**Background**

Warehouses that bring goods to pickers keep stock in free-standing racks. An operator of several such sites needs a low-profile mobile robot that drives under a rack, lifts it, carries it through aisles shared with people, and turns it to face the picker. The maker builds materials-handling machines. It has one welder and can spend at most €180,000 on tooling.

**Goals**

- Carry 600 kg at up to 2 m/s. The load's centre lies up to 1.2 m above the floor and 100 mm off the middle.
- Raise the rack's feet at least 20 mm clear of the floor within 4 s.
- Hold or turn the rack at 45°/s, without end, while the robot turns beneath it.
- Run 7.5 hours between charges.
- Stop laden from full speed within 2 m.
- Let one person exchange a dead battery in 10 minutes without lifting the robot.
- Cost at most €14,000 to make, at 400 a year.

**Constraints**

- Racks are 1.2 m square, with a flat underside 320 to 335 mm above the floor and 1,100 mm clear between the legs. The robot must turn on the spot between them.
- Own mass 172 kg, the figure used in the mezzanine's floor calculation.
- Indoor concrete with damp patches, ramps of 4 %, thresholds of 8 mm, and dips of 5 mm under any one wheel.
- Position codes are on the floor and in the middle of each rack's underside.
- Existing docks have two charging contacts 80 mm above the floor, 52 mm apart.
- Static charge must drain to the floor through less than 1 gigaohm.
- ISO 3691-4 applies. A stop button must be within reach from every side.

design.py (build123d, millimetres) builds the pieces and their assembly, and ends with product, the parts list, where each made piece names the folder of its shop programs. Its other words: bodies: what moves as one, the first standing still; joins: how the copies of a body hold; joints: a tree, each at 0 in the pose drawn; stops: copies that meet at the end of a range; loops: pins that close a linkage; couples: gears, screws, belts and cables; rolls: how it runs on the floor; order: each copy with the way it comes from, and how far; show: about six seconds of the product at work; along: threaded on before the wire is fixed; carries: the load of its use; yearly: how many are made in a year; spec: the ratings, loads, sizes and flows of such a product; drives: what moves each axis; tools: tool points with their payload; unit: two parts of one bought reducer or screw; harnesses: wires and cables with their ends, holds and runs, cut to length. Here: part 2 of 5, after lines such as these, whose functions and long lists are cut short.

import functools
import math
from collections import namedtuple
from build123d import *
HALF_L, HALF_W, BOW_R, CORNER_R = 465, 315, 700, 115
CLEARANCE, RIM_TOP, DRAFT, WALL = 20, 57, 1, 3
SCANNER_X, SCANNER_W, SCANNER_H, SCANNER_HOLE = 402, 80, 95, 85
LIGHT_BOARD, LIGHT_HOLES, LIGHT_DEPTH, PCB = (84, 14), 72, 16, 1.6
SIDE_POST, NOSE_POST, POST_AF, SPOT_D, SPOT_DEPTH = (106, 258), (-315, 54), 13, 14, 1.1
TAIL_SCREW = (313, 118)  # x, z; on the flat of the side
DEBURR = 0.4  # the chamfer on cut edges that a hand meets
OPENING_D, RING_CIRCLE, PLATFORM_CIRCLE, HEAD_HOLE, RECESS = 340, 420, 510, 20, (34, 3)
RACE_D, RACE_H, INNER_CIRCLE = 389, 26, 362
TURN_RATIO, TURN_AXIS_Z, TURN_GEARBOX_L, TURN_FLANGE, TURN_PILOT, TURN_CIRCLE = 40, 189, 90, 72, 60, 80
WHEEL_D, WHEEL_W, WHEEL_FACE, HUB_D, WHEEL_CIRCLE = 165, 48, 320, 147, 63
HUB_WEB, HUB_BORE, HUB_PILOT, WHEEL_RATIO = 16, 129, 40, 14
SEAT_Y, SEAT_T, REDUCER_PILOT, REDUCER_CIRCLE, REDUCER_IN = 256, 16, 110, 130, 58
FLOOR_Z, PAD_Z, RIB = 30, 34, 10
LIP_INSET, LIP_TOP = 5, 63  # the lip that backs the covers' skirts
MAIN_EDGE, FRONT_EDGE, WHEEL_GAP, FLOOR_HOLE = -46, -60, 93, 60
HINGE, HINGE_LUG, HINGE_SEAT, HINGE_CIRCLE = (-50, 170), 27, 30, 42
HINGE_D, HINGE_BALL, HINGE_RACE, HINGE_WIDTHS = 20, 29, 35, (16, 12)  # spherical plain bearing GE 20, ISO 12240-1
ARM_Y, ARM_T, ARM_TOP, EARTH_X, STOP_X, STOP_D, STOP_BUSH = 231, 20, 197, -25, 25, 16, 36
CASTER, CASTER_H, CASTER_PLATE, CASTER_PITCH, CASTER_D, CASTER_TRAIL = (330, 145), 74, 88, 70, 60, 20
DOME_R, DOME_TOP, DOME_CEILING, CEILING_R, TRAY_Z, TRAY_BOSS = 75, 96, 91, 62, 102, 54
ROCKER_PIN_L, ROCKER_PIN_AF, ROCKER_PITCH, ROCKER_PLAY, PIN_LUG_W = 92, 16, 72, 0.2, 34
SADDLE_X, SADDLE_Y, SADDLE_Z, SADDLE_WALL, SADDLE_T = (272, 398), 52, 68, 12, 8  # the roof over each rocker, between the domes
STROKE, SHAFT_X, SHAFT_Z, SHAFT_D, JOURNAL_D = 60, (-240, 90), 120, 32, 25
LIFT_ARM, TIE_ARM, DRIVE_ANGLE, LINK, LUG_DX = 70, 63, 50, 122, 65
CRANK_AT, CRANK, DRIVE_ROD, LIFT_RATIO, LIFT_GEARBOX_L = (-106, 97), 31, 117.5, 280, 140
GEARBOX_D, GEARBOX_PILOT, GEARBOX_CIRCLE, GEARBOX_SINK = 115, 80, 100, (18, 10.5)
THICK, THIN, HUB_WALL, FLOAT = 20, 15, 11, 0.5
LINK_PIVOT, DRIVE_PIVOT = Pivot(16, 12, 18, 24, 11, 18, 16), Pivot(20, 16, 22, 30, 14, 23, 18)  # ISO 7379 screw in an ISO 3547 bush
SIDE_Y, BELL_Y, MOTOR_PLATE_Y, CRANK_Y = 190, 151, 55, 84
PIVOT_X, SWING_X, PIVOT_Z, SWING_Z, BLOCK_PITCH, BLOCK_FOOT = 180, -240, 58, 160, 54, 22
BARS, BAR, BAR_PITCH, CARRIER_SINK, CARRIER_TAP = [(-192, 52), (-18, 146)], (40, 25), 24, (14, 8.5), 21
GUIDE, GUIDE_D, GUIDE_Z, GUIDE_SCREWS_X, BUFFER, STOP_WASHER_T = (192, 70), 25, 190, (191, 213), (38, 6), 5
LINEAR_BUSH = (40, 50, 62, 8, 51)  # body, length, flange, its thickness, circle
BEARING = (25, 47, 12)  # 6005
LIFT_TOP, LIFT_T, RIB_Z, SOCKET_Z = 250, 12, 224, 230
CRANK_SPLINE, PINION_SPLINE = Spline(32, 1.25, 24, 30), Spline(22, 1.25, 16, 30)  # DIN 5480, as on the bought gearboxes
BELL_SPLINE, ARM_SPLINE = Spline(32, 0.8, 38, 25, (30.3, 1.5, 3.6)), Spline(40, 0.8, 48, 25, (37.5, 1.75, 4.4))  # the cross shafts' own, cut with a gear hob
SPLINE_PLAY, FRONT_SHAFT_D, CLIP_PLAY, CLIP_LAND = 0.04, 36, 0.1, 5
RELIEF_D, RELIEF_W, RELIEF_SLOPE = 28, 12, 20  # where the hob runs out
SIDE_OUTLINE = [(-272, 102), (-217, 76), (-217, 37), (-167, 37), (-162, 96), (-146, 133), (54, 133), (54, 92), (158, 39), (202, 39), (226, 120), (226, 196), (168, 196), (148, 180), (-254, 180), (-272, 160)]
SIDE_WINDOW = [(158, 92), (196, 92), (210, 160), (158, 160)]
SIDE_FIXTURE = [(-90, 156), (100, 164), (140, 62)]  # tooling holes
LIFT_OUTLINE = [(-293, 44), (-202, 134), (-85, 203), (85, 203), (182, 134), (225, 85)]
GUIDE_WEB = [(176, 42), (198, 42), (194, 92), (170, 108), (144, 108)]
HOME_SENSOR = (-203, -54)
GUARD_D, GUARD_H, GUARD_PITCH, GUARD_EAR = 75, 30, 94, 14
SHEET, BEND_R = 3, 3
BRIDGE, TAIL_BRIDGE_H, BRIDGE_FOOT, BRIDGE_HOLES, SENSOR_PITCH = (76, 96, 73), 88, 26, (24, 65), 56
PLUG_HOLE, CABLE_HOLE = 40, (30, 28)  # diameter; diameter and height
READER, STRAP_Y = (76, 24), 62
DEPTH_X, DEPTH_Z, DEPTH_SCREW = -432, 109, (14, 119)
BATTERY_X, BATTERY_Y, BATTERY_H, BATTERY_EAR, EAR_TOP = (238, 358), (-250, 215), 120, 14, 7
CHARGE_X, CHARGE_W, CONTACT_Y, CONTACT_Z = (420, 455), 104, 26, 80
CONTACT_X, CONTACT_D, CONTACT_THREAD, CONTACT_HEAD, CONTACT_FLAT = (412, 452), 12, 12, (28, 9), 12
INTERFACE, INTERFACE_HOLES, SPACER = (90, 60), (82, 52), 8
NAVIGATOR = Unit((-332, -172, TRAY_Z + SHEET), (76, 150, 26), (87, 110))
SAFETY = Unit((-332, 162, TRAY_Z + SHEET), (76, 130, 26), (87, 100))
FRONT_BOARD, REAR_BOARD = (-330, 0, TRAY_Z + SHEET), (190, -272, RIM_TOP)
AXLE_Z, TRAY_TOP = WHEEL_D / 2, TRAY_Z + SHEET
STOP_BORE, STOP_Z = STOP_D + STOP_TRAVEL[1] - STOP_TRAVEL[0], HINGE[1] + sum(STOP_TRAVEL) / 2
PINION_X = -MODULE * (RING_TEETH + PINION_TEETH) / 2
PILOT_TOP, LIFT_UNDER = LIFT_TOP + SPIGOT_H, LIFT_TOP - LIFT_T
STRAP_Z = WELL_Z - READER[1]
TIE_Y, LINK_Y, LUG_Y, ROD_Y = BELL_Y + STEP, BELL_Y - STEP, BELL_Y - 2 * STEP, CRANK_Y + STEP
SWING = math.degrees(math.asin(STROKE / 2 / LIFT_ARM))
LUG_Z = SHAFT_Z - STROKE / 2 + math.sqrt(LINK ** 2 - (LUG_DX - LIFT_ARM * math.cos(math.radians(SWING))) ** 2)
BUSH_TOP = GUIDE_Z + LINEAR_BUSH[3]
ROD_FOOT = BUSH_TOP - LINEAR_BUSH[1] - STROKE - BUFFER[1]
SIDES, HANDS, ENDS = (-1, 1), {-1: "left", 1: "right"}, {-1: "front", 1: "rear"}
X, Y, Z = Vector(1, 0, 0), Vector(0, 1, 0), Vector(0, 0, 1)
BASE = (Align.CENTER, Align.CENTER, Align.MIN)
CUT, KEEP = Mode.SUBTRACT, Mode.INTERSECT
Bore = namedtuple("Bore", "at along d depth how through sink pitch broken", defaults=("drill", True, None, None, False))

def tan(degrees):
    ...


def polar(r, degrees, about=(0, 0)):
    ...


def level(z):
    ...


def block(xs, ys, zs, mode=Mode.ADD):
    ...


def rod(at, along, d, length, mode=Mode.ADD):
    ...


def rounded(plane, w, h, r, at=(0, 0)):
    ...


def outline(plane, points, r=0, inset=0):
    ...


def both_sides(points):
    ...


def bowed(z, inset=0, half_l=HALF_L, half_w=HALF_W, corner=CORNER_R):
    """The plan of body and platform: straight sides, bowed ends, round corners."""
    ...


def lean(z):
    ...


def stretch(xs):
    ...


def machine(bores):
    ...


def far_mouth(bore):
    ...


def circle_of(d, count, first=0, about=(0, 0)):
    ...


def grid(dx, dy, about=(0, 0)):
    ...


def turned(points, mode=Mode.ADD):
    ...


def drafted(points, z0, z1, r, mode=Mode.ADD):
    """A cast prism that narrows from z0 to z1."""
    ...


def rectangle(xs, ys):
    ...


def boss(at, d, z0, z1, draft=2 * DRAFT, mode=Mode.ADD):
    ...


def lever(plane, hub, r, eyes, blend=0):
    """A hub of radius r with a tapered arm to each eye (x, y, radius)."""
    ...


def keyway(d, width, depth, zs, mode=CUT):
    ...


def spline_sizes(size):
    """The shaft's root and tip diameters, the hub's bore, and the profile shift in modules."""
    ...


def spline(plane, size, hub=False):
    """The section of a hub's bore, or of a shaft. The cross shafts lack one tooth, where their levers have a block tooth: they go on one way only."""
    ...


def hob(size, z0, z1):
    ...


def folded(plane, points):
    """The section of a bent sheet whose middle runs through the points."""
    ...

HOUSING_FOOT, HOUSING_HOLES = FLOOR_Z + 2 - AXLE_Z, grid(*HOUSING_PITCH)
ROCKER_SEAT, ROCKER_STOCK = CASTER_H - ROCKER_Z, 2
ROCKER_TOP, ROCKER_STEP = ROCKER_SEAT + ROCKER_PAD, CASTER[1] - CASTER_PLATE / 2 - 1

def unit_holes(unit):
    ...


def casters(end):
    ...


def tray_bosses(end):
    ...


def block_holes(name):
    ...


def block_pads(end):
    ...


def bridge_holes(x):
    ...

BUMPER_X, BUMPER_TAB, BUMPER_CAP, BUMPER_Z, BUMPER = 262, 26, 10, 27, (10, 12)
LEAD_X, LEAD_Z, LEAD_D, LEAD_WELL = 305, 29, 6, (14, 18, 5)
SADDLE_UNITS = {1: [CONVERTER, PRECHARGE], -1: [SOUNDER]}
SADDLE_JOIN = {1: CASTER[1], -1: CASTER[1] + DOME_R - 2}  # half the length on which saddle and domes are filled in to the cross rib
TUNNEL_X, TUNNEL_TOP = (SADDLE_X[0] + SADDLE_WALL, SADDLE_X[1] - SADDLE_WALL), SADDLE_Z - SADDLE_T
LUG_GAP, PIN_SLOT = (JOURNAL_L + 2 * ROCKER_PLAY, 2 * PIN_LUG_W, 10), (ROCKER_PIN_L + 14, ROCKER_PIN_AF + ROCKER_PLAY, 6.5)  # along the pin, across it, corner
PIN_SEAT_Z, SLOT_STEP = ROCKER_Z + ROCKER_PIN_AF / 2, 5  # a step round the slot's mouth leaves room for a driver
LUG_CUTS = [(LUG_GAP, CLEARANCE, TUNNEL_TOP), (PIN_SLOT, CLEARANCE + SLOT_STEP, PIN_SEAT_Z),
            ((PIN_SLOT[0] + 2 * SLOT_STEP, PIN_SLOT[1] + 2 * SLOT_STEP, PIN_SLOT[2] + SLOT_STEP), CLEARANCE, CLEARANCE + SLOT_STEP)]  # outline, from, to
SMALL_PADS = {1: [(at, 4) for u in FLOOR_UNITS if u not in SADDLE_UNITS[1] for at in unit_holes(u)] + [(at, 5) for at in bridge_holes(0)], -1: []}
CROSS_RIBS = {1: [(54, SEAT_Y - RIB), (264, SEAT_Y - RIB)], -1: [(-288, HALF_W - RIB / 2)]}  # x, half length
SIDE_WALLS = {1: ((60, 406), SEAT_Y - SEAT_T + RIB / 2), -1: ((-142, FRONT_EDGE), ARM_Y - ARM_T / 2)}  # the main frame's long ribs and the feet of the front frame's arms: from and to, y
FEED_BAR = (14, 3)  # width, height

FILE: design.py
# Knees carry the hinge's fore-and-aft force from each wheel wall and each arm, past the pivot block, to the cross rib at the casters.
Knee = namedtuple("Knee", "root tip width top run")
KNEE_Y = SIDE_WALLS[1][1] + (RIB - SEAT_T) / 2
KNEES = {1: Knee((66, KNEE_Y), (CROSS_RIBS[1][1][0], KNEE_Y), SEAT_T, 95, 80), -1: Knee((-95, SIDE_WALLS[-1][1]), (CROSS_RIBS[-1][0][0], 280), RIB, 80, 150)}

# Cable anchors are screwed to the castings: the copy, where, the way each faces, and the way its bundle runs.
LOOP_X, LOOP_Y, LANE_X, ANCHOR_EAR, ANCHOR_T = CROSS_RIBS[1][0][0], -12, 238, 11, 2.5
Tie = namedtuple("Tie", "on at up along")
ANCHORS = {
    "power lane": Tie("Main frame-1", (LANE_X + 6, 170, FLOOR_Z), Z, Y), "left drive": Tie("Main frame-1", (CROSS_RIBS[1][1][0], -8, SADDLE_Z - 6), Z, Y), "bus lane": Tie("Main frame-1", (LANE_X, -170, FLOOR_Z), Z, Y),
    "tail floor": Tie("Main frame-1", (418, -165, FLOOR_Z), Z, Vector(0.28, 0.96, 0)), "side floor": Tie("Main frame-1", (325, -276, FLOOR_Z), Z, X), "loop foot": Tie("Main frame-1", (LOOP_X, LOOP_Y, RIM_TOP - 3), Z, Y),
    **{f"{hand} wheel": Tie("Main frame-1", (-4, s * SEAT_Y, 186), s * Y, X) for s, hand in HANDS.items()}, "front floor": Tie("Front frame-1", (-236, 284, FLOOR_Z), Z, X),
    "loop head": Tie("Lift frame-1", (LOOP_X, LOOP_Y, LIFT_UNDER), -Z, Y), "home sensor": Tie("Lift frame-1", (-135, -45, LIFT_UNDER), -Z, X),
}


def anchor_holes(copy):
    """Tapped from the belly through a floor, and blind elsewhere."""
    mouths = [(t.along * ANCHOR_EAR + t.at, t.up) for t in ANCHORS.values() if t.on == copy]
    return [Bore((q.X, q.Y, CLEARANCE), Z, 4, RIB, "tap", broken=True) if q.Z == FLOOR_Z else Bore(tuple(q), -up, 4, 9, "tap", False) for q, up in mouths]


def lead_hole(end):
    """The way of a bumper's lead from behind the strip, square through the rim into a well cast in the floor."""
    return Bore((end * LEAD_X, -end * HALF_W, LEAD_Z), end * Y, LEAD_D, RIB + 2)


def frame_holes(end):
    pad = PAD_Z - CLEARANCE
    return [*[Bore((*at, SADDLE_Z), -Z, 4, SADDLE_T + 1, "tap", TUNNEL_X[0] < end * at[0] < TUNNEL_X[1]) for u in SADDLE_UNITS[end] for at in unit_holes(u)],
            *[Bore((*at, TRAY_Z), -Z, 4, TRAY_Z - DOME_CEILING, "tap") for at in tray_bosses(end)],
            *[Bore((*at, CLEARANCE), Z, 8, pad, "tap", broken=True) for at in block_holes("main" if end > 0 else "front")],
            *[Bore((*at, CLEARANCE), Z, d, pad, "tap", broken=True) for at, d in SMALL_PADS[end]],
            *[Bore((end * SIDE_POST[0], s * SIDE_POST[1], CLEARANCE), Z, 5.5, pad, sink=(10, 6), broken=True) for s in SIDES],
            *[Bore((end * (BUMPER_X - BUMPER_TAB / 2), s * HALF_W, BUMPER_Z - 1), -s * Y, 4, 10, "tap", False) for s in SIDES], lead_hole(end),
            *anchor_holes("Main frame-1" if end > 0 else "Front frame-1")]


def seat_holes(s):
    def bore(at, d, how):
        return Bore((at[0], s * SEAT_Y, at[1]), -s * Y, d, SEAT_T + 3, how)

    return [Bore((0, s * SEAT_Y, AXLE_Z), -s * Y, REDUCER_PILOT, SEAT_T + 4, "mill", False), bore(HINGE, HINGE_SEAT, "bore"), bore((STOP_X, HINGE[1]), STOP_D - 0.03, "bore"),
            *[bore(at, 8, "tap") for at in circle_of(REDUCER_CIRCLE, 4, 45, (0, AXLE_Z))], *[bore(at, 5, "tap") for at in circle_of(HINGE_CIRCLE, 3, 90, HINGE)],
            *[Bore((x, s * SEAT_Y, AXLE_Z + z), -s * Y, 4, 10, "tap", False) for x, z in HOUSING_HOLES]]


BOARD_SEATS = [Bore((*at, RIM_TOP), -Z, 3, 8, "tap", False) for at in grid(*INTERFACE_HOLES, REAR_BOARD)]
EARTH_HOLES = [Bore((EARTH_X, y, z), -Z, 5, 12, "tap", False) for y, z in ((SEAT_Y - SEAT_T / 2, HINGE[1] + HINGE_LUG), (ARM_Y - ARM_T / 2, ARM_TOP))]
MAIN_HOLES = frame_holes(1) + seat_holes(-1) + seat_holes(1) + BOARD_SEATS + EARTH_HOLES[:1]
READER_HOLE = Bore((0, 0, FLOOR_Z), -Z, FLOOR_HOLE, FLOOR_Z - CLEARANCE, "mill", broken=True)
SEAT_BREAK_X = WHEEL_GAP - 14  # behind this the rim hides the edge of each faced wall
FIXTURE_HOLES = [(-105, 70), (-78, 70), (-84, 135)]  # the arms are bolted down by these for boring
FRONT_HOLES = frame_holes(-1) + EARTH_HOLES[1:] + [b for s in SIDES for b in (
    Bore((HINGE[0], s * ARM_Y, HINGE[1]), -s * Y, HINGE_BALL + 1, ARM_T + 1, "mill"), Bore((HINGE[0], s * ARM_Y, HINGE[1]), -s * Y, HINGE_RACE - 0.03, HINGE_WIDTHS[1] + 1, "bore", False, (HINGE_RACE + 3, 1)),
    Bore((STOP_X, s * ARM_Y, STOP_Z), -s * Y, STOP_BUSH, ARM_T + 1, "bore"), *[Bore((x, s * (ARM_Y + 2), z), -s * Y, 6.6, ARM_T + 4) for x, z in FIXTURE_HOLES])]
FRAME_PLANS = {1: both_sides([(MAIN_EDGE, SEAT_Y - 1), (WHEEL_GAP - 4, SEAT_Y - 1), (WHEEL_GAP - 4, HALF_L), (HALF_L + 50, HALF_L)]),
               -1: both_sides([(FRONT_EDGE, ARM_Y), (-WHEEL_GAP, ARM_Y), (-WHEEL_GAP, HALF_L), (-HALF_L - 50, HALF_L)])}


def saddle(end):
    """The solid between the domes: low in the middle, high over the rocker's necks, and joined to the cross rib."""
    xs, ys = [end * x for x in SADDLE_X], (-CASTER[1], CASTER[1])
    with BuildPart() as p:
        for s in SIDES:
            drafted(rectangle(xs, (s * SADDLE_Y, s * CASTER[1])), FLOOR_Z, DOME_TOP, 16)
        fillet(p.edges().group_by(Axis.Z)[-1], 5)
        drafted(rectangle(xs, ys), FLOOR_Z, SADDLE_Z, 0)
        drafted(rectangle((CROSS_RIBS[end][-1][0], end * CASTER[0]), (-SADDLE_JOIN[end], SADDLE_JOIN[end])), FLOOR_Z, RIM_TOP - 3, 0)
    return p.part


def rocker_room(end, more=0):
    """The hollow under both domes and the saddle, open to the floor only."""
    xs, top = (end * (TUNNEL_X[0] - more), end * (TUNNEL_X[1] + more)), DOME_CEILING - ROCKER_STOCK + more
    with BuildPart() as p:
        drafted(rectangle(xs, (-ROCKER_STEP, ROCKER_STEP)), CLEARANCE, TUNNEL_TOP + more, 0)
        for s, at in zip(SIDES, casters(end)):
            drafted(rectangle(xs, (s * (SADDLE_Y + SADDLE_T - more), at[1])), CLEARANCE, top, 8)
            boss(at, 2 * (DOME_R - RIB + 1 + more), CLEARANCE, top, 1.2 * DRAFT)
    return p.part


def pin_lugs(end):
    """They stand out from the saddle's walls, with stock on the faces that guide the rocker."""
    with BuildPart() as p:
        for s, wall in zip(SIDES, TUNNEL_X):
            xs = (end * (wall + s * SADDLE_WALL / 2), end * (CASTER[0] + s * (LUG_GAP[0] / 2 - ROCKER_STOCK - 1)))
            drafted(rectangle(xs, (-PIN_LUG_W / 2, PIN_LUG_W / 2)), TUNNEL_TOP, CLEARANCE, 2)
    return p.part


def pin_taps(end):
    return [Bore((*at, PIN_SEAT_Z), Z, 6, SADDLE_Z - PIN_SEAT_Z, "tap") for at in grid(ROCKER_PITCH, 0, (end * CASTER[0], 0))]


def rocker_seats(end):
    """What is milled from the belly: the domes' ceilings, the lugs' faces and the slot for the pin."""
    x = end * CASTER[0]
    with BuildPart() as p:
        for at in casters(end):
            rod((*at, DOME_CEILING), -Z, 2 * CEILING_R, ROCKER_STOCK + 1)
        for (w, h, r), mouth, top in LUG_CUTS:
            extrude(rounded(level(mouth), w, h, r, (x, 0)), top - mouth)
            extrude(rounded(level(mouth), w + 2 * DEBURR, h + 2 * DEBURR, r + DEBURR, (x, 0)), DEBURR, taper=45)
    return p.part


def feed_bar(end, pad):
    """A low bar ties the pad to the nearest rib or wall, which feeds it while the casting freezes."""
    (x, y), (xs, wall_y), (width, height) = pad, SIDE_WALLS[end], FEED_BAR
    roots = [(rib_x, y) for rib_x, half in CROSS_RIBS[end] if abs(y) < half] + [(x, math.copysign(wall_y, y))] * (xs[0] < x < xs[1])
    root = min(roots, key=lambda q: math.dist(q, pad))
    with BuildPart() as p:
        drafted(rectangle(*[(a - width / 2, a + width / 2) if a == b else (a, b) for a, b in zip(pad, root)]), FLOOR_Z, FLOOR_Z + height, 0)
    return p.part


def knee(end, s):
    """A rib that stands high at its root and falls to the height of the other ribs."""
    k, low = KNEES[end], RIM_TOP - 3
    root, tip = (Vector(x, s * y) for x, y in (k.root, k.tip))
    length = (tip - root).length
    with BuildPart() as p:
        drafted(rectangle((0, length), (-k.width / 2, k.width / 2)), FLOOR_Z, k.top, 2)
        extrude(outline(Plane.XZ, [(0, k.top), (k.run, low), (length, low), (length, k.top)]), k.width, both=True, mode=CUT)
    return Plane(root, x_dir=tip - root) * p.part


def frame_tray(end):
    """What both frames share: floor, rim with its lip, ribs, caster domes with the saddle between them, and pads."""
    with BuildPart() as room:
        loft([bowed(FLOOR_Z, RIB + 1), bowed(LIP_TOP, RIB)])
        fillet(room.edges().group_by(Axis.Z)[0], 4)
    with BuildPart() as p:
        loft([bowed(z, lean(z)) for z in (CLEARANCE, RIM_TOP)])
        loft([bowed(RIM_TOP, LIP_INSET), bowed(LIP_TOP, LIP_INSET + 0.5)])
        add(room.part, mode=CUT)
        drafted(FRAME_PLANS[end], CLEARANCE, LIP_TOP, 0, KEEP)
        (wide, long, deep), wall = LEAD_WELL, HALF_W - RIB - 1.5
        drafted(rectangle((end * LEAD_X - wide / 2, end * LEAD_X + wide / 2), (-end * wall, -end * (wall - long))), PAD_Z, FLOOR_Z - deep, 3, CUT)
        for x, half in CROSS_RIBS[end]:
            drafted(rectangle((x - RIB / 2, x + RIB / 2), (-half, half)), FLOOR_Z, RIM_TOP - 3, 2)
        pads = [at for at, _ in SMALL_PADS[end]] + grid(0, 2 * SIDE_POST[1], (end * SIDE_POST[0], 0))
        add([feed_bar(end, at) for at in pads + block_pads(end)])
        for at in casters(end):
            boss(at, 2 * DOME_R, FLOOR_Z, DOME_TOP, 1.2 * DRAFT)
        fillet(p.edges().group_by(Axis.Z)[-1], 6)
        add(saddle(end))
        add(rocker_room(end), mode=CUT)
        add(pin_lugs(end))
        for at in tray_bosses(end):
            boss(at, 16, DOME_TOP, TRAY_Z)
        for x, y in block_pads(end):
            drafted(rectangle((x - 41, x + 41), (y - 13, y + 13)), FLOOR_Z, PAD_Z, 5)
        for at in pads:
            boss(at, 16, FLOOR_Z, PAD_Z)
    return p.part


SEAT_TOP, SEAT_FRONT = HINGE[1] + HINGE_LUG, HINGE[0] - HINGE_LUG
SEAT_SPREAD = (SEAT_TOP - CLEARANCE) * tan(1.1 * DRAFT)


def seat_outline():
    with BuildSketch(Plane.XZ) as side:
        Polygon((SEAT_FRONT - SEAT_SPREAD, CLEARANCE), (WHEEL_GAP - 6, CLEARANCE), (STOP_X + 32, SEAT_TOP), (SEAT_FRONT, SEAT_TOP), align=None)
        fillet(side.vertices().group_by(Axis.Y)[-1], HINGE_LUG - 2)
    return side.sketch


def seat_wall(s, stock=0):
    """The wall that carries a wheel reducer and a hinge pin."""
    with BuildPart() as p:
        extrude(seat_outline(), HALF_W, both=True)
        section = [(SEAT_Y - SEAT_T - SEAT_SPREAD, CLEARANCE), (SEAT_Y + stock + SEAT_SPREAD * bool(stock), CLEARANCE), (SEAT_Y + stock, SEAT_TOP + 1), (SEAT_Y - SEAT_T, SEAT_TOP + 1)]
        extrude(outline(Plane.YZ, [(s * y, z) for y, z in section]), HALF_L, both=True, mode=KEEP)
        if not stock:
            heel = p.part & stretch((SEAT_BREAK_X, WHEEL_GAP))
            chamfer(p.faces().sort_by(Axis.Y)[::s][-1].edges(), DEBURR)
            add(heel)
    return p.part


def main_casting(stock=0):
    xs, y = SIDE_WALLS[1]
    with BuildPart() as p:
        add(frame_tray(1))
        for s in SIDES:
            add(seat_wall(s, stock))
            drafted(rectangle(xs, (s * y - RIB / 2, s * y + RIB / 2)), FLOOR_Z, RIM_TOP - 3, 2)
            add(knee(1, s))
        for b in BOARD_SEATS:
            boss(b.at[:2], 22, FLOOR_Z, RIM_TOP)
        x, y, z = ANCHORS["left drive"].at
        drafted(rectangle((x - RIB / 2 + 1, SADDLE_X[0] + 4), (y - 9, y + ANCHOR_EAR + 7)), RIM_TOP - 3, z, 2)
    return p.part


def make_main_frame():
    with BuildPart() as p:
        add(main_casting())
        add(rocker_seats(1), mode=CUT)
        machine(MAIN_HOLES + pin_taps(1) + [READER_HOLE])
        machine([far_mouth(READER_HOLE)])
    return p.part


def hinge_arm(s):
    """The front frame's arm: it reaches over the wheel motor to the hinge and the stop pin."""
    top, under, tip = ARM_TOP, HINGE[1] - 30, STOP_X + 28
    with BuildPart() as p:
        with BuildSketch(Plane.XZ) as side:
            Polygon(*[(x, CLEARANCE) for x in SIDE_WALLS[-1][0]], (FRONT_EDGE - 3, under), (tip, under + 4), (tip - 1, top), (-92, top), align=None)
            fillet(side.vertices().filter_by(lambda v: v.Y > CLEARANCE + 1), 16)
        extrude(amount=HALF_W, both=True)
        section = [(ARM_Y - ARM_T / 2 + k * (ARM_T / 2 + (HINGE[1] - z) * tan(1.1 * DRAFT)), z) for k in SIDES for z in (CLEARANCE, top + 1)[::k]]
        extrude(outline(Plane.YZ, [(s * y, z) for y, z in section]), HALF_L, both=True, mode=KEEP)
    return p.part


def front_casting():
    with BuildPart() as p:
        add(frame_tray(-1))
        add([hinge_arm(s) for s in SIDES])
        add([knee(-1, s) for s in SIDES])
    return p.part


def make_front_frame():
    with BuildPart() as p:
        add(front_casting())
        add(rocker_seats(-1), mode=CUT)
        machine(FRONT_HOLES + pin_taps(-1))
    return p.part


BALL_Y = ARM_Y - 1 - HINGE_WIDTHS[1] / 2
PIN_HEAD, PIN_SHOULDER, PIN_END = (52, 5), BALL_Y + HINGE_WIDTHS[0] / 2 + 0.3 - SEAT_Y, ARM_Y - ARM_T + 1 - SEAT_Y
HINGE_PIN = [(HINGE_D / 2 - 1, PIN_END), (HINGE_D / 2 - 0.02, PIN_END + 1), (HINGE_D / 2 - 0.02, PIN_SHOULDER), (HINGE_SEAT / 2 - 0.5, PIN_SHOULDER), (HINGE_SEAT / 2 - 0.015, PIN_SHOULDER + 0.5), (HINGE_SEAT / 2 - 0.015, 0), (PIN_HEAD[0] / 2, 0), (PIN_HEAD[0] / 2, PIN_HEAD[1])]
HINGE_PIN_HOLES = [Bore((*at, PIN_HEAD[1]), -Z, 5.5, PIN_HEAD[1]) for at in circle_of(HINGE_CIRCLE, 3, 90)]


def make_hinge_pin():
    with BuildPart() as p:
        turned([(0, PIN_END), *HINGE_PIN, (0, PIN_HEAD[1])])
        machine(HINGE_PIN_HOLES)
    return p.part


# ---------------------------------------------------------------- lift
def plate(sketch, t, bores, splined=None):
    """A piece of plate that lies about z = 0."""
    with BuildPart() as p:
        extrude(sketch, t / 2, both=True)
        machine(bores)
        if splined:
            extrude(spline(level(-t), splined, hub=True), 2 * t, Z, mode=CUT)
    return p.part


def across(at, t, d, how="drill", **more):
    return Bore((*at, t / 2), -Z, d, t, how, **more)


LINKS = {"lift": LINK, "tie": SHAFT_X[1] - SHAFT_X[0], "swing": SWING_Z - PIVOT_Z, "drive": DRIVE_ROD}
CRANKS = {"bell": (BELL_SPLINE, LINK_PIVOT, [(LIFT_ARM, 0), (0, TIE_ARM)]), "arm": (ARM_SPLINE, DRIVE_PIVOT, [polar(LIFT_ARM, DRIVE_ANGLE)]), "crank": (CRANK_SPLINE, DRIVE_PIVOT, [(CRANK, 0)])}


def link(name):
    pivot = DRIVE_PIVOT if name == "drive" else LINK_PIVOT
    return lever(Plane.XY, (0, 0), pivot.eye, [(LINKS[name], 0, pivot.eye)]), THIN, [across((x, 0), THIN, pivot.bush, "ream", sink=pivot.bush + 1) for x in (0, LINKS[name])]


def crank(name):
    """The levers of the cross shafts stand between circlips; the gearbox's crank lies on a shoulder and has a set screw."""
    size, pivot, eyes = CRANKS[name]
    bore, r = spline_sizes(size)[2], size.d / 2 + HUB_WALL
    bores = [across((0, 0), THICK, bore, "bore", sink=size.d + 1), *[across(at, THICK, pivot.thread, "tap") for at in eyes]]
    if not size.clip:
        bores.append(Bore((-r, 0, 0), X, 8, r - bore / 2, "tap"))
    return lever(Plane.XY, (0, 0), r, [(*at, pivot.eye) for at in eyes], 12 * (len(eyes) > 1)), THICK, bores, size


def make_lift_link():
    return plate(*link("lift"))


def make_tie_rod():
    return plate(*link("tie"))


def make_swing_link():
    return plate(*link("swing"))


def make_drive_rod():
    return plate(*link("drive"))


def make_bell_crank():
    return plate(*crank("bell"))


def make_drive_arm():
    return plate(*crank("arm"))


def make_lift_crank():
    return plate(*crank("crank"))


def pivot_block(stock=0):
    base, half = PAD_Z - PIVOT_Z, BLOCK_PITCH / 2 + 10
    with BuildSketch() as s:
        Polygon(*rectangle((-half, half), (base - stock, base + BLOCK_FOOT)), align=None)
        Circle(LINK_PIVOT.eye)
        fillet(s.vertices().filter_by(lambda v: abs(v.Y - base - BLOCK_FOOT) < 0.01), 2)
    return s.sketch, THICK, [across((0, 0), THICK, 12, "tap"), *[Bore((k * BLOCK_PITCH / 2, base + BLOCK_FOOT, 0), -Y, 9, BLOCK_FOOT) for k in SIDES]]


def make_pivot_block():
    return plate(*pivot_block())


SIDE_SCREWS = [*[at for bar in BARS for at in grid(BAR_PITCH, 0, bar)], *[(x, GUIDE_Z - THICK / 2) for x in GUIDE_SCREWS_X]]
END_SENSORS = [polar(LIFT_ARM - 12, k * (SWING + 15), (SHAFT_X[1], SHAFT_Z)) for k in SIDES]  # the arm's edge reaches each 3 mm of lift before the end


def carrier_side(s):
    """s: the face that looks at the other side and takes the bearings."""
    def bore(at, d, how="drill", depth=THIN, **more):
        return Bore((*at, s * THIN / 2), -s * Z, d, depth, how, **more)

    bores = [bore((PIVOT_X, PIVOT_Z), LINK_PIVOT.bush, "ream", sink=LINK_PIVOT.bush + 1), bore((SWING_X, SWING_Z), 12, "tap"), *[bore(at, 6.1) for at in BARS + SIDE_FIXTURE],
             *[Bore((*at, -s * THIN / 2), s * Z, 9, THIN, sink=CARRIER_SINK) for at in SIDE_SCREWS]]
    for x in SHAFT_X:
        bores += [bore((x, SHAFT_Z), BEARING[1] - 5, "mill"), bore((x, SHAFT_Z), BEARING[1] - 0.02, "bore", BEARING[2] + 0.3, through=False, sink=BEARING[1] + 1)]  # N7
    return outline(Plane.XY, SIDE_OUTLINE, 8) - outline(Plane.XY, SIDE_WINDOW, 8), THIN, bores + [bore(at, 12, "tap", pitch=1) for at in END_SENSORS if s < 0]


def make_left_carrier_side():
    return plate(*carrier_side(-1))


def make_right_carrier_side():
    return plate(*carrier_side(1))


BAR_DOWELS = [Bore((0, s * SIDE_Y, 0), -s * Y, 6, 10, "ream", False) for s in SIDES]
BAR_HOLES = [*BAR_DOWELS, *[Bore((k * BAR_PITCH / 2, s * SIDE_Y, 0), -s * Y, 8, CARRIER_TAP, "tap", False) for s in SIDES for k in SIDES]]


def make_cross_bar():
    with BuildPart() as p:
        Box(BAR[0], 2 * SIDE_Y, BAR[1])
        machine(BAR_HOLES)
    return p.part


def motor_plate():
    """A cross bar is fillet-welded into the notch at each end, so that the crank's reaction reaches the carrier sides as shear."""
    (x0, z0), (x1, z1) = [(x - k * BAR[0] / 2, z + BAR[1] / 2) for k, (x, z) in zip(SIDES, BARS)]  # the notches' inner corners
    lap, back = BAR[0] - 10, CRANK_AT[0] + 56
    corners = [(back - 16, z0 - BAR[1]), (back, z0 - 9), (back, z1 - BAR[1] - 12), (x1 + lap, z1 + 14), (x1 - 30, z1 + 14), (x0 + 20, z1 - 4), (x0 - lap, z0 + 14)]
    bores = [Bore((*CRANK_AT, -THIN / 2), Z, GEARBOX_PILOT, THIN, "bore"), *[Bore((*at, -THIN / 2), Z, 11, THIN, sink=GEARBOX_SINK) for at in circle_of(GEARBOX_CIRCLE, 4, 45, CRANK_AT)]]
    with BuildSketch() as s:
        Polygon((x0 - lap, z0), (x0, z0), (x0, z0 - BAR[1]), *corners[:3], (x1, z1 - BAR[1]), (x1, z1), (x1 + lap, z1), *corners[3:], align=None)
        fillet([s.vertices().sort_by_distance((*c, 0))[0] for c in corners], 6)
    return s.sketch, THIN, bores


def make_motor_plate():
    return plate(*motor_plate())


def guide_plate(stock=0):
    x0, x1 = GUIDE_SCREWS_X[0] - 9, GUIDE_SCREWS_X[1] + 11
    points = both_sides([(GUIDE[0] - 34, GUIDE[1] + 24), (x0, GUIDE[1] + 48), (x0, SIDE_Y + stock), (x1, SIDE_Y + stock)])
    bores = [Bore((x, s * SIDE_Y, 0), -s * Y, 8, CARRIER_TAP, "tap", False) for s in SIDES for x in GUIDE_SCREWS_X]
    for at in grid(0, 2 * GUIDE[1], (GUIDE[0], 0)):
        bores += [across(at, THICK, LINEAR_BUSH[0], "bore", sink=LINEAR_BUSH[0] + 1), *[across(q, THICK, 5, "tap") for q in circle_of(LINEAR_BUSH[4], 4, 45, at)]]
    return outline(Plane.XY, points), THICK, bores


def make_guide_plate():
    return plate(*guide_plate())


SHAFT_BODY = {"front": FRONT_SHAFT_D, "rear": SHAFT_D}
BELL_TIP, ARM_TIP = (spline_sizes(size)[1] / 2 for size in (BELL_SPLINE, ARM_SPLINE))
SEAT_HALF = THICK / 2 + CLIP_LAND
SHAFT_END = [(JOURNAL_D / 2 - 1, SIDE_Y + BEARING[2]), (JOURNAL_D / 2 + 0.005, SIDE_Y + BEARING[2] - 1), (JOURNAL_D / 2 + 0.005, SIDE_Y), (BELL_TIP - 0.5, SIDE_Y), (BELL_TIP, SIDE_Y - 0.5)]
ARM_SEAT = [(r, -CRANK_Y + s * (SEAT_HALF + ARM_TIP - r)) for s in SIDES for r in (ARM_TIP, FRONT_SHAFT_D / 2)[::s]]
RELIEF_Z = BELL_Y - SEAT_HALF - (BELL_TIP - RELIEF_D / 2) / tan(RELIEF_SLOPE)
# The levers of each shaft: spline, middle of the hub, and the stretch that is hobbed.
LEVERS = {"rear": [(BELL_SPLINE, s * BELL_Y, sorted((s * RELIEF_Z, s * SIDE_Y))) for s in SIDES]}
LEVERS["front"] = [*LEVERS["rear"], (ARM_SPLINE, -CRANK_Y, [ARM_SEAT[0][1], ARM_SEAT[-1][1]])]


def relief(d):
    """The waist behind an end spline, with a gentle cone up to the diameter d."""
    return [(BELL_TIP, BELL_Y - SEAT_HALF), (RELIEF_D / 2, RELIEF_Z), (RELIEF_D / 2, RELIEF_Z - RELIEF_W), (d / 2, RELIEF_Z - RELIEF_W - (d - RELIEF_D) / 2 / tan(RELIEF_SLOPE))]


def clip_grooves(size, middle):
    """They cut the teeth only, and leave the core whole."""
    return [sorted(middle + s * (THICK / 2 + w) for w in (0, size.clip[1] + CLIP_PLAY)) for s in SIDES]


def cross_shaft(name):  # the centre holes stay in the ends and are not drawn
    half = [(0, SHAFT_END[0][1]), *SHAFT_END, *relief(SHAFT_BODY[name])]
    with BuildPart() as p:
        turned([(r, -z) for r, z in half] + ARM_SEAT * (name == "front") + half[::-1])
        for size, middle, stretch in LEVERS[name]:
            for zs in clip_grooves(size, middle):
                turned(rectangle((size.clip[0] / 2, size.d), zs), CUT)
            hob(size, *stretch)
    return p.part


def make_front_shaft():
    return cross_shaft("front")


def make_rear_shaft():
    return cross_shaft("rear")


GUIDE_L = SOCKET_Z - ROD_FOOT
GUIDE_ROD_HOLES = [Bore((0, 0, 0), Z, 10, 22, "tap", False), Bore((0, 0, GUIDE_L), -Z, 10, 22, "tap", False)]


def make_guide_rod():
    with BuildPart() as p:
        rod((0, 0, 0), Z, GUIDE_D - 0.03, GUIDE_L)
        chamfer(p.edges().filter_by(GeomType.CIRCLE), 1)
        machine(GUIDE_ROD_HOLES)
    return p.part


def make_stop_washer():
    return ring(11, BUFFER[0], STOP_WASHER_T)


LIFT_TAIL = LIFT_OUTLINE[-1][0] - 2
LUGS, LUG_BACK = [(x + LUG_DX, s) for x in SHAFT_X for s in SIDES], (9, 1)
GUIDES = grid(0, 2 * GUIDE[1], (GUIDE[0], 0))
GUARD_TAPS = [Bore((*at, LIFT_TOP), -Z, 4, LIFT_T, "tap") for at in grid(0, GUARD_PITCH, (PINION_X, 0))]
TURN_SCREWS = [Bore((*at, LIFT_TOP), -Z, 6.6, LIFT_T, sink=(11, 6.2)) for at in circle_of(TURN_CIRCLE, 4, 45, (PINION_X, 0))]
LIFT_FIXTURE = [Bore((*at, PILOT_TOP), -Z, 6.6, PILOT_TOP - LIFT_UNDER) for at in circle_of(300, 4)]  # tooling holes

LIFT_FRAME_HOLES = [*GUARD_TAPS, *[Bore((*at, LIFT_TOP), -Z, 6, 14, "tap", False) for at in circle_of(INNER_CIRCLE, 12, 15)],
                    *[Bore((*at, LIFT_TOP), -Z, 11, LIFT_TOP - SOCKET_Z, sink=(18, 11)) for at in GUIDES],
                    *[Bore((*at, BUSH_TOP + BUFFER[1]), Z, GUIDE_D, SOCKET_Z - BUSH_TOP - BUFFER[1], "bore", False) for at in GUIDES],
                    Bore((PINION_X, 0, LIFT_TOP), -Z, TURN_PILOT, LIFT_T, "bore"), *TURN_SCREWS, *anchor_holes("Lift frame-1"),
                    Bore((*HOME_SENSOR, LIFT_TOP), -Z, 12, LIFT_T, "tap", pitch=1), *[Bore((0, s * STRAP_Y, STRAP_Z), Z, 5, 12, "tap", False) for s in SIDES],
                    *[Bore((x, s * (LUG_Y + THICK / 2), LUG_Z), -s * Y, 12, THICK + LUG_BACK[x > 0], "tap") for x, s in LUGS]]


def lift_casting(stock=0):
    """stock: what the pattern adds on the top, the bosses and the lug faces."""
    with BuildPart() as p:
        drafted(both_sides(LIFT_OUTLINE), PILOT_TOP + stock, LIFT_UNDER, 14)
        mid, spread = INNER_CIRCLE / 2, (LIFT_UNDER - RIB_Z) * tan(4)
        turned([(mid - 8 - spread, LIFT_UNDER), (mid - 8, RIB_Z), (mid + 8, RIB_Z), (mid + 8 + spread, LIFT_UNDER)])
        for at in GUIDES:
            boss(at, 48, LIFT_UNDER, BUSH_TOP + BUFFER[1] - stock)
        for s in SIDES:
            drafted([(x, s * y) for x, y in GUIDE_WEB], LIFT_UNDER, RIB_Z, 3)
            boss((0, s * STRAP_Y), 20, LIFT_UNDER, STRAP_Z - stock)
        for x, s in LUGS:
            drafted(rectangle((x - 17, x + 17), (s * (LUG_Y - THICK / 2 - LUG_BACK[x > 0]), s * (LUG_Y + THICK / 2 + 3))), LIFT_UNDER, LUG_Z - 15, 2)
            if not stock:
                extrude(rounded(level(LIFT_UNDER), 56, 30, 10, (x, s * (LUG_Y + THICK / 2 + 15))), -50, mode=CUT)
        drafted(rectangle(*[(-READER[0] / 2 - 5, READER[0] / 2 + 5)] * 2), LIFT_UNDER, PILOT_TOP + 3, 10, CUT)
        for at in circle_of(230, 4, 45):
            boss(at, 80, LIFT_UNDER, PILOT_TOP + 3, mode=CUT)
    return p.part


def make_lift_frame():
    with BuildPart() as p:
        add(lift_casting())
        turned(rectangle((OPENING_D / 2 - 0.05, HALF_L), (LIFT_TOP, PILOT_TOP + 1)), CUT)
        block((LIFT_TAIL, HALF_L), (-HALF_W, HALF_W), (LIFT_UNDER, PILOT_TOP), CUT)
        machine(LIFT_FRAME_HOLES + LIFT_FIXTURE)
    return p.part


# ---------------------------------------------------------------- trays, brackets and boards
def sheet_holes(points, d, how="drill", z=SHEET, **more):
    return [Bore((*at, z), -Z, d, SHEET, how, **more) for at in points]


def bridge(height):
    length, width, _ = BRIDGE
    half = [(width / 2 + BRIDGE_FOOT, SHEET / 2), ((width - SHEET) / 2, SHEET / 2), ((width - SHEET) / 2, height - SHEET / 2)]
    with BuildPart() as p:
        extrude(folded(Plane.YZ, half + [(-y, z) for y, z in half[::-1]]), length / 2, both=True)
        machine(sheet_holes(bridge_holes(0), 5.5) + sheet_holes(grid(SENSOR_PITCH, SENSOR_PITCH), 5.5, z=height) + sheet_holes([(0, 0)], PLUG_HOLE, z=height))
        rod((0, -width, CABLE_HOLE[1]), Y, CABLE_HOLE[0], 2 * width, CUT)
    return p.part


def make_sensor_bridge():
    return bridge(BRIDGE[2])


def make_tail_bridge():
    return bridge(TAIL_BRIDGE_H)


def make_reader_strap():
    with BuildPart() as p:
        extrude(outline(Plane.XY, both_sides([(-38, 40), (-14, STRAP_Y + 11), (14, STRAP_Y + 11), (38, 40)]), 6), SHEET)
        machine(sheet_holes(grid(SENSOR_PITCH, SENSOR_PITCH) + grid(0, 2 * STRAP_Y), 5.5) + sheet_holes([(0, 0)], PLUG_HOLE))
    return p.part


TAB_X, TAB_TOP, TAB_W, NOSE_TAB_W, RAIL_W, RAIL_H = 306, 127, 30, 50, 380, 20
TAB_Y = HALF_W - lean(TAB_TOP) - WALL - 0.35
RAIL_X, ROUND = BATTERY_X[0] - BEND_R - SHEET, BEND_R + SHEET
FRONT_TRAY = both_sides([(DEPTH_X + ROUND + 4, NOSE_TAB_W / 2 + 4), (-442, NOSE_TAB_W / 2 + 4), (-442, 80), (-384, 110), (-384, 252), (-281, 252)])
BATTERY_TRAY = both_sides([(RAIL_X + ROUND + 4, 236), (TAIL_SCREW[0] - 41, 236), (TAIL_SCREW[0] - 41, 280), (TAIL_SCREW[0] + 13, 280), (372, 236), (400, 110), (446, 80)])
BATTERY_SCREWS = [(sum(BATTERY_X) / 2, y + s * BATTERY_EAR) for y, s in zip(BATTERY_Y, SIDES)]
CHARGE_SCREWS = grid(0, 20, (CHARGE_X[0] + 14, 0))
CLINCH = {4: (5.4, 7.9, 2), 5: (6.4, 8.7, 2), 6: (8.7, 11, 4)}  # hole, body, height


def nut_holes(points, size):
    return sheet_holes(points, CLINCH[size][0], "press")


FRONT_NUTS = nut_holes(bridge_holes(-SCANNER_X), 5) + nut_holes(unit_holes(NAVIGATOR) + unit_holes(SAFETY), 4)
TAB_NUTS = [Bore((TAIL_SCREW[0], s * TAB_Y, TAIL_SCREW[1] - TRAY_Z), -s * Y, CLINCH[5][0], SHEET, "press") for s in SIDES]
REAR_NUTS = [*nut_holes(bridge_holes(SCANNER_X), 5), *nut_holes(BATTERY_SCREWS, 6), TAB_NUTS[1]]
KEEPER_X, KEEPER_RUN = (285, TAB_X + TAB_W / 2), TAB_Y + BATTERY_Y[0] - 0.5
KEEPER_HOLES = [*sheet_holes(BATTERY_SCREWS[:1], 6.6), TAB_NUTS[0]._replace(at=(TAIL_SCREW[0], -TAB_Y, TAIL_SCREW[1] - TRAY_TOP))]
FRONT_TRAY_HOLES = [*FRONT_NUTS, *sheet_holes(tray_bosses(-1), 4.8, sink=9), *sheet_holes(grid(0, 2 * NOSE_POST[1], (NOSE_POST[0], 0)), 5.5), *sheet_holes(grid(*INTERFACE_HOLES[::-1], FRONT_BOARD), 3, "tap"),
                    *[Bore((DEPTH_X, s * DEPTH_SCREW[0], DEPTH_SCREW[1] - TRAY_Z), X, 4.5, SHEET) for s in SIDES]]
BATTERY_TRAY_HOLES = [*REAR_NUTS, *sheet_holes(tray_bosses(1), 4.8, sink=9), *sheet_holes(CHARGE_SCREWS, 5.5)]


def flange(plane, outside, way, run, height, width):
    """An edge bent up: its outer face at outside, its flat running inward along way."""
    mid = outside + way * SHEET / 2
    extrude(folded(plane, [(outside + way * run, SHEET / 2), (mid, SHEET / 2), (mid, height)]), width / 2, both=True)


def make_front_tray():
    with BuildPart() as p:
        extrude(outline(Plane.XY, FRONT_TRAY, 1.5), SHEET)
        flange(Plane.XZ, DEPTH_X, 1, 20, TAB_TOP - TRAY_Z, NOSE_TAB_W)
        machine(FRONT_TRAY_HOLES)
    return p.part


def make_battery_tray():
    with BuildPart() as p:
        extrude(outline(Plane.XY, BATTERY_TRAY, 4), SHEET)
        flange(Plane.XZ, RAIL_X, 1, 20, RAIL_H, RAIL_W)
        flange(Plane.YZ.offset(TAB_X), TAB_Y, -1, 40, TAB_TOP - TRAY_Z, TAB_W)
        machine(BATTERY_TRAY_HOLES)
    return p.part


def make_battery_keeper():
    """The tail cover's left bracket. It butts on the battery under its thumb screw, and leaves a flat way out when it is taken off."""
    with BuildPart() as p:
        flange(Plane.YZ.offset(sum(KEEPER_X) / 2), -TAB_Y, 1, KEEPER_RUN, TAB_TOP - TRAY_TOP, KEEPER_X[1] - KEEPER_X[0])
        machine(KEEPER_HOLES)
    return p.part


CHARGE_BOX = (CHARGE_X, (-CHARGE_W / 2, CHARGE_W / 2), (CONTACT_Z - 14, TRAY_Z))
CONTACT_L = CONTACT_X[1] - CONTACT_X[0]
CHARGE_HOLES = [*[Bore((*at, TRAY_Z), -Z, 5, 16, "tap", False) for at in CHARGE_SCREWS], *[Bore((CONTACT_X[1], s * CONTACT_Y, CONTACT_Z), -X, CONTACT_D + 0.3, CONTACT_X[1] - CHARGE_X[0]) for s in SIDES]]
CONTACT = [(CONTACT_D / 2 - 0.6, -CONTACT_L), (CONTACT_D / 2, 0.6 - CONTACT_L), (CONTACT_D / 2, 0), (CONTACT_HEAD[0] / 2, 0), (CONTACT_HEAD[0] / 2, CONTACT_HEAD[1])]
LEDGE_Z = CONTACT_Z + CONTACT_FLAT + 0.2


def make_charging_block():
    """The ledge over the contacts' flats keeps them from turning."""
    with BuildPart() as p:
        block(*CHARGE_BOX)
        block((CONTACT_X[1], HALF_L), CHARGE_BOX[1], (0, LEDGE_Z), CUT)
        machine(CHARGE_HOLES)
    return p.part


def make_charging_contact():
    """A nut holds it in the block. The shank stands out beyond the nut, and the cable's ring is screwed to its copper end with no plastic in the joint."""
    with BuildPart() as p:
        turned([(0, -CONTACT_L), *CONTACT, (0, CONTACT_HEAD[1])])
        block((-CONTACT_HEAD[0], CONTACT_HEAD[0]), (CONTACT_FLAT, CONTACT_HEAD[0]), (0, CONTACT_HEAD[1]), CUT)
        machine([Bore((0, 0, -CONTACT_L), Z, 6, 14, "tap", False)])
    return p.part


def board(size, holes):
    with BuildPart() as p:
        Box(*size, PCB, align=BASE)
        machine([Bore((*at, 0), Z, 3.2, PCB) for at in holes])
    return p.part


def make_interface_board():
    return board(INTERFACE, grid(*INTERFACE_HOLES))


def make_light_board():
    return board(LIGHT_BOARD, grid(LIGHT_HOLES, 0))


# ---------------------------------------------------------------- standard parts and bought units
HEADS = {"ISO4762": {3: (5.5, 3), 4: (7, 4), 5: (8.5, 5), 6: (10, 6), 8: (13, 8), 10: (16, 10)}, "ISO7380": {3: (5.7, 1.65), 4: (7.6, 2.2), 5: (9.5, 2.75), 6: (10.5, 3.3), 8: (14, 4.4), 10: (17.5, 5.5)},
         "ISO10642": {4: (8.96, 0), 8: (17.92, 0)}, "TAPPING": {2.9: (5.5, 2.4)}}


@functools.cache
def make_screw(name):
    standard, size = name.split()[:2]
    d, length = map(float, size.lstrip("M").split("x"))
    head, high = HEADS[standard][d]
    with BuildPart() as p:
        if not high:
            crown = [(d / 2, (d - head) / 2), (head / 2, 0)]
        elif standard == "ISO4762":
            crown = [(d / 2, 0), (head / 2, 0), (head / 2, 0.9 * high), (0.45 * head, high)]
        else:
            crown = [(d / 2, 0), (head / 2, 0), (head / 2, 0.2 * high), (0.42 * head, 0.6 * high), (0.28 * head, high)]
        turned([(0, -length), (0.4 * d, -length), (d / 2, 0.1 * d - length), *crown, (0, high)])
        with BuildSketch(level(high)):
            RegularPolygon(d * (0.38 if standard == "ISO4762" else 0.3), 6, major_radius=False)
        extrude(amount=-0.4 * d, mode=CUT)
    return p.part


def ring(bore, d, length, flange=None):
    """A washer, bush or bearing ring standing on z = 0; a flange (d, t) lies under it."""
    with BuildPart() as p:
        turned(rectangle((bore / 2, d / 2), (0, length)))
        if flange:
            turned(rectangle((bore / 2, flange[0] / 2), (-flange[1], 0)))
    return p.part


def make_nut(d, flats, height):
    with BuildPart() as p:
        with BuildSketch():
            RegularPolygon(flats / 2, 6, major_radius=False)
            Circle(d / 2, mode=CUT)
        extrude(amount=height)
    return p.part


def make_dowel(d, length):
    with BuildPart() as p:
        rod((0, 0, 0), Z, d + 0.012, length)  # m6
        chamfer(p.edges().filter_by(GeomType.CIRCLE), 0.6)
    return p.part


def make_circlip(size):
    groove, t, breadth = size.clip
    with BuildPart() as p:
        with BuildSketch():
            Circle(groove / 2 + breadth)
            with Locations(*grid(0, 2 * breadth + 1, (groove / 2 + 0.6 * breadth, 0))):
                Circle(0.75 * breadth)
                Circle(1, mode=CUT)
            Circle(groove / 2, mode=CUT)
            Rectangle(size.d, 4, align=(Align.MIN, Align.CENTER), mode=CUT)
        extrude(amount=t)
    return p.part


def make_hinge_race():
    with BuildPart() as p:
        Cylinder(HINGE_RACE / 2, HINGE_WIDTHS[1])
        chamfer(p.edges().filter_by(GeomType.CIRCLE), 0.5)
        Sphere(HINGE_BALL / 2 + 0.02, mode=CUT)
    return p.part


def make_hinge_ball():
    with BuildPart() as p:
        Sphere(HINGE_BALL / 2)
        turned(rectangle((HINGE_D / 2, HINGE_RACE / 2), (-HINGE_WIDTHS[0] / 2, HINGE_WIDTHS[0] / 2)), KEEP)
    return p.part


def make_set_screw():
    with BuildPart() as p:
        turned([(0, 0), (4, 0), (4, -9.2), (3.2, -10), (0, -10)])
        with BuildSketch():
            RegularPolygon(2, 6, major_radius=False)
        extrude(amount=-3, mode=CUT)
    return p.part


def make_shoulder_screw(size):
    """ISO 7379; the shoulder seats on z = 0."""
    core, pin, head, under = size.thread / 2, size.d / 2 - 0.02, size.head / 2, THIN + 2 * FLOAT
    top = under + size.head_h
    with BuildPart() as p:
        turned([(0, -size.thread_l), (core - 1, -size.thread_l), (core, 1 - size.thread_l), (core, 0), (pin, 0), (pin, under), (head, under), (head, top - 1), (head - 1, top), (0, top)])
        with BuildSketch(level(top)):
            RegularPolygon(size.d / 4, 6, major_radius=False)
        extrude(amount=-6, mode=CUT)
    return p.part


def make_clinch_nut(size):
    hole, body, height = CLINCH[size]
    return ring(size, body, height, (hole, 0.9))


def make_spacer():
    with BuildPart() as p:
        with BuildSketch():
            RegularPolygon(2.75, 6, major_radius=False)
        extrude(amount=SPACER)
        rod((0, 0, 0), -Z, 3, 6)
        rod((0, 0, SPACER), -Z, 3, 6, CUT)
    return p.part


def taps(points, z, way, d, depth):
    return [Bore((*at, z), way * Z, d, depth, through=False) for at in points]


# A unit's socket: the plug that it takes, the middle of its mouth, the way the plug comes out, and the way its pins run.
Socket = namedtuple("Socket", "kind at out row")
BARREL, DRIVE_HEAD, TERMINAL_BOX = 34, ((-2, 22), 50), (12, 28, (56, 88))
DRIVE_SOCKETS = {**{("motor", s): Socket("MR60", (DRIVE_HEAD[0][0], s * 37, 38), -X, Y) for s in SIDES}, **{("feedback", s): Socket("Micro-Fit 2x3", (DRIVE_HEAD[0][0], s * 17, 38), -X, Y) for s in SIDES},
                 "sensors": Socket("JST PA 5", (DRIVE_HEAD[0][0], 0, 38), -X, Y), "supply": Socket("XT90", (70, 4, 17), X, Y), "bus": Socket("Micro-Fit 2x2", (70, -18, 19), X, Y),
                 "stop": Socket("JST PA 5", (70, 30, 20), X, Y), "resistor": Socket("XT60", (70, -36, 16), X, Y)}
CONVERTER_SOCKETS = {"in": Socket("XT30", (-50, 18, 18), -X, Y), "out": Socket("Micro-Fit 2x3", (-50, -14, 18), -X, Y)}
CONTACTOR_SOCKETS = {"coil": Socket("JST PA 4", (-22, 8, 38), -X, Y)}
PRECHARGE_SOCKETS = {"power": Socket("Mini-Fit 2x1", (-30, -6, 24), -X, Z), "coil": Socket("JST PA 2", (-30, 6, 27), -X, Y)}
BRANCH_SOCKETS = {"precharge": Socket("Mini-Fit 2x1", (16, 8, 12), X, Y)}
FUSE_SOCKETS = {"control": Socket("Mini-Fit 2x1", (0, -12, 25), -Y, X)}
NAVIGATOR_SOCKETS = {"front scanner": Socket("RJ45", (-38, 62, 17), -X, Y), "depth camera": Socket("RJ45", (-38, 40, 17), -X, Y), "rear scanner": Socket("RJ45", (8, -75, 13), -Y, X), "bus": Socket("Micro-Fit 2x2", (-12, 50, 26), Z, X)}
SAFETY_SOCKETS = {"scanner": Socket("Micro-Fit 2x4", (-38, -38, 16), -X, Y), "bus": Socket("Micro-Fit 2x2", (22, -50, 26), Z, X), "front stops": Socket("JST PA 4", (2, -50, 26), Z, X),
                  "rear stops": Socket("JST PA 6", (-20, -50, 26), Z, X), "trunk": Socket("Micro-Fit 2x11", (14, 65, 13), Y, X), "bumper": Socket("JST PH 2", (-18, 65, 13), Y, X)}
BATTERY_SOCKETS = {"power": Socket("SB50", (BATTERY_X[0] + 24, BATTERY_Y[1], 90), Y, X), "charge": Socket("XT60", (BATTERY_X[1], 90, 30), X, Z),
                   "signal": Socket("JST PA 4", (BATTERY_X[0] + 16, BATTERY_Y[0], 36), -Y, X)}
SCANNER_SOCKETS = {"data": Socket("RJ45", (8, 0, 0), -Z, X), "safety": Socket("Micro-Fit 2x4", (-10, 0, 0), -Z, Y)}
READER_SOCKET = Socket("JST PA 4", (0, 0, 0), -Z, Y)


def barrel_socket(pins):
    return Socket(f"JST XH {pins}", (0, 0, -BARREL), -Z, X)


def plug_size(kind):
    """Width, height and depth in the socket."""
    family, _, pins = kind.rpartition(" ")
    if family in ("Micro-Fit", "JST XH", "JST PA", "JST PH"):
        pitch, more, high, deep = {"Micro-Fit": (3, 0.9, 6.9, 6), "JST XH": (2.5, 2.3, 5.7, 5), "JST PA": (2, 2, 5.3, 4.5), "JST PH": (2, 1.8, 4.5, 4.5)}[family]
        return pitch * int(pins.split("x")[-1]) + more, high, deep
    return {"MR60": (19, 8, 8), "XT90": (21, 10, 10), "XT60": (15.5, 8.2, 8), "XT30": (10.2, 5.2, 6), "SB50": (35.5, 16, 15), "RJ45": (13.5, 13, 13), "Mini-Fit 2x1": (9.6, 5.4, 9)}[kind]


def cut_sockets(sockets):
    for s in sockets:
        w, h, deep = plug_size(s.kind)
        with Locations(Plane(s.at, s.row, -s.out)):
            Box(w + 0.3, h + 0.3, deep + 0.2, align=BASE, mode=CUT)
            with Locations((0, 0, 1.5)):  # contacts
                Box(0.6 * w, 1, deep - 1, align=BASE)


def make_servo(size):
    """Stator, brake and encoder in their case; the flange lies on z = 0 and the shaft points to +z."""
    side, length, pilot, circle, shaft, _, screw = size
    with BuildPart() as p:
        extrude(rounded(Plane.XY, side, side, side / 10), 22 - length)
        extrude(rounded(level(22 - length), side - 6, side - 6, side / 4), -22)
        for at in circle_of(circle + 12, 4, 45):
            extrude(rounded(level(-8), 20, 20, 5, at), -length, mode=CUT)
        rod((0, 0, 0), Z, pilot - 0.04, 3)
        high, wide, (near, far) = TERMINAL_BOX
        extrude(rounded(Plane.YZ.offset(side / 2), wide, far - near, 3, (0, -(near + far) / 2)), high)
        machine([Bore((*at, 0), -Z, screw + 0.5, 8) for at in circle_of(circle, 4, 45)])
        rod((0, 0, 3), -Z, shaft + 1.06, length - 14, CUT)
        rod((0, 0, -17), -Z, 0.56 * side + 1, 0.4 * length + 2, CUT)
    return p.part


def make_rotor(size):
    side, length, _, _, shaft, out, _ = size
    with BuildPart() as p:
        rod((0, 0, 3), -Z, shaft + 1, length - 15)
        rod((0, 0, -18), -Z, 0.56 * side, 0.4 * length)
        rod((0, 0, 0), Z, shaft, out)
        keyway(shaft, 5, 2, (8, out), Mode.ADD)
    return p.part


def make_input_hub(size, sun=14):
    """A gearbox's keyed input hub and sun shaft, in the frame of its motor."""
    shaft, out = size[4:6]
    with BuildPart() as p:
        rod((0, 0, 6), Z, shaft + 15, out + 4)
        rod((0, 0, out), Z, 20, sun)
        rod((0, 0, 0), Z, shaft, out, CUT)
        keyway(shaft, 5, 2.3, (0, out))
    return p.part


def motor_seat(plane, size):
    """The pilot recess, screw holes and hub room that a gearbox has for its servo."""
    rod(plane.origin, plane.z_dir, size[2], 3.5, CUT)
    rod(plane.origin, plane.z_dir, size[4] + 15.1, size[5] + 11, CUT)
    machine(seat_taps(plane, size))


def seat_taps(plane, size):
    return [Bore(tuple(plane.from_local_coords((*at, 0))), plane.z_dir, size[6], 12, through=False) for at in circle_of(size[3], 4, 45)]


REDUCER_SEAT, REDUCER_FACE = level(-REDUCER_IN), WHEEL_FACE - HUB_WEB - SEAT_Y
OUTPUT_TAPS = taps(circle_of(WHEEL_CIRCLE, 6), REDUCER_FACE, -1, 8, 16)
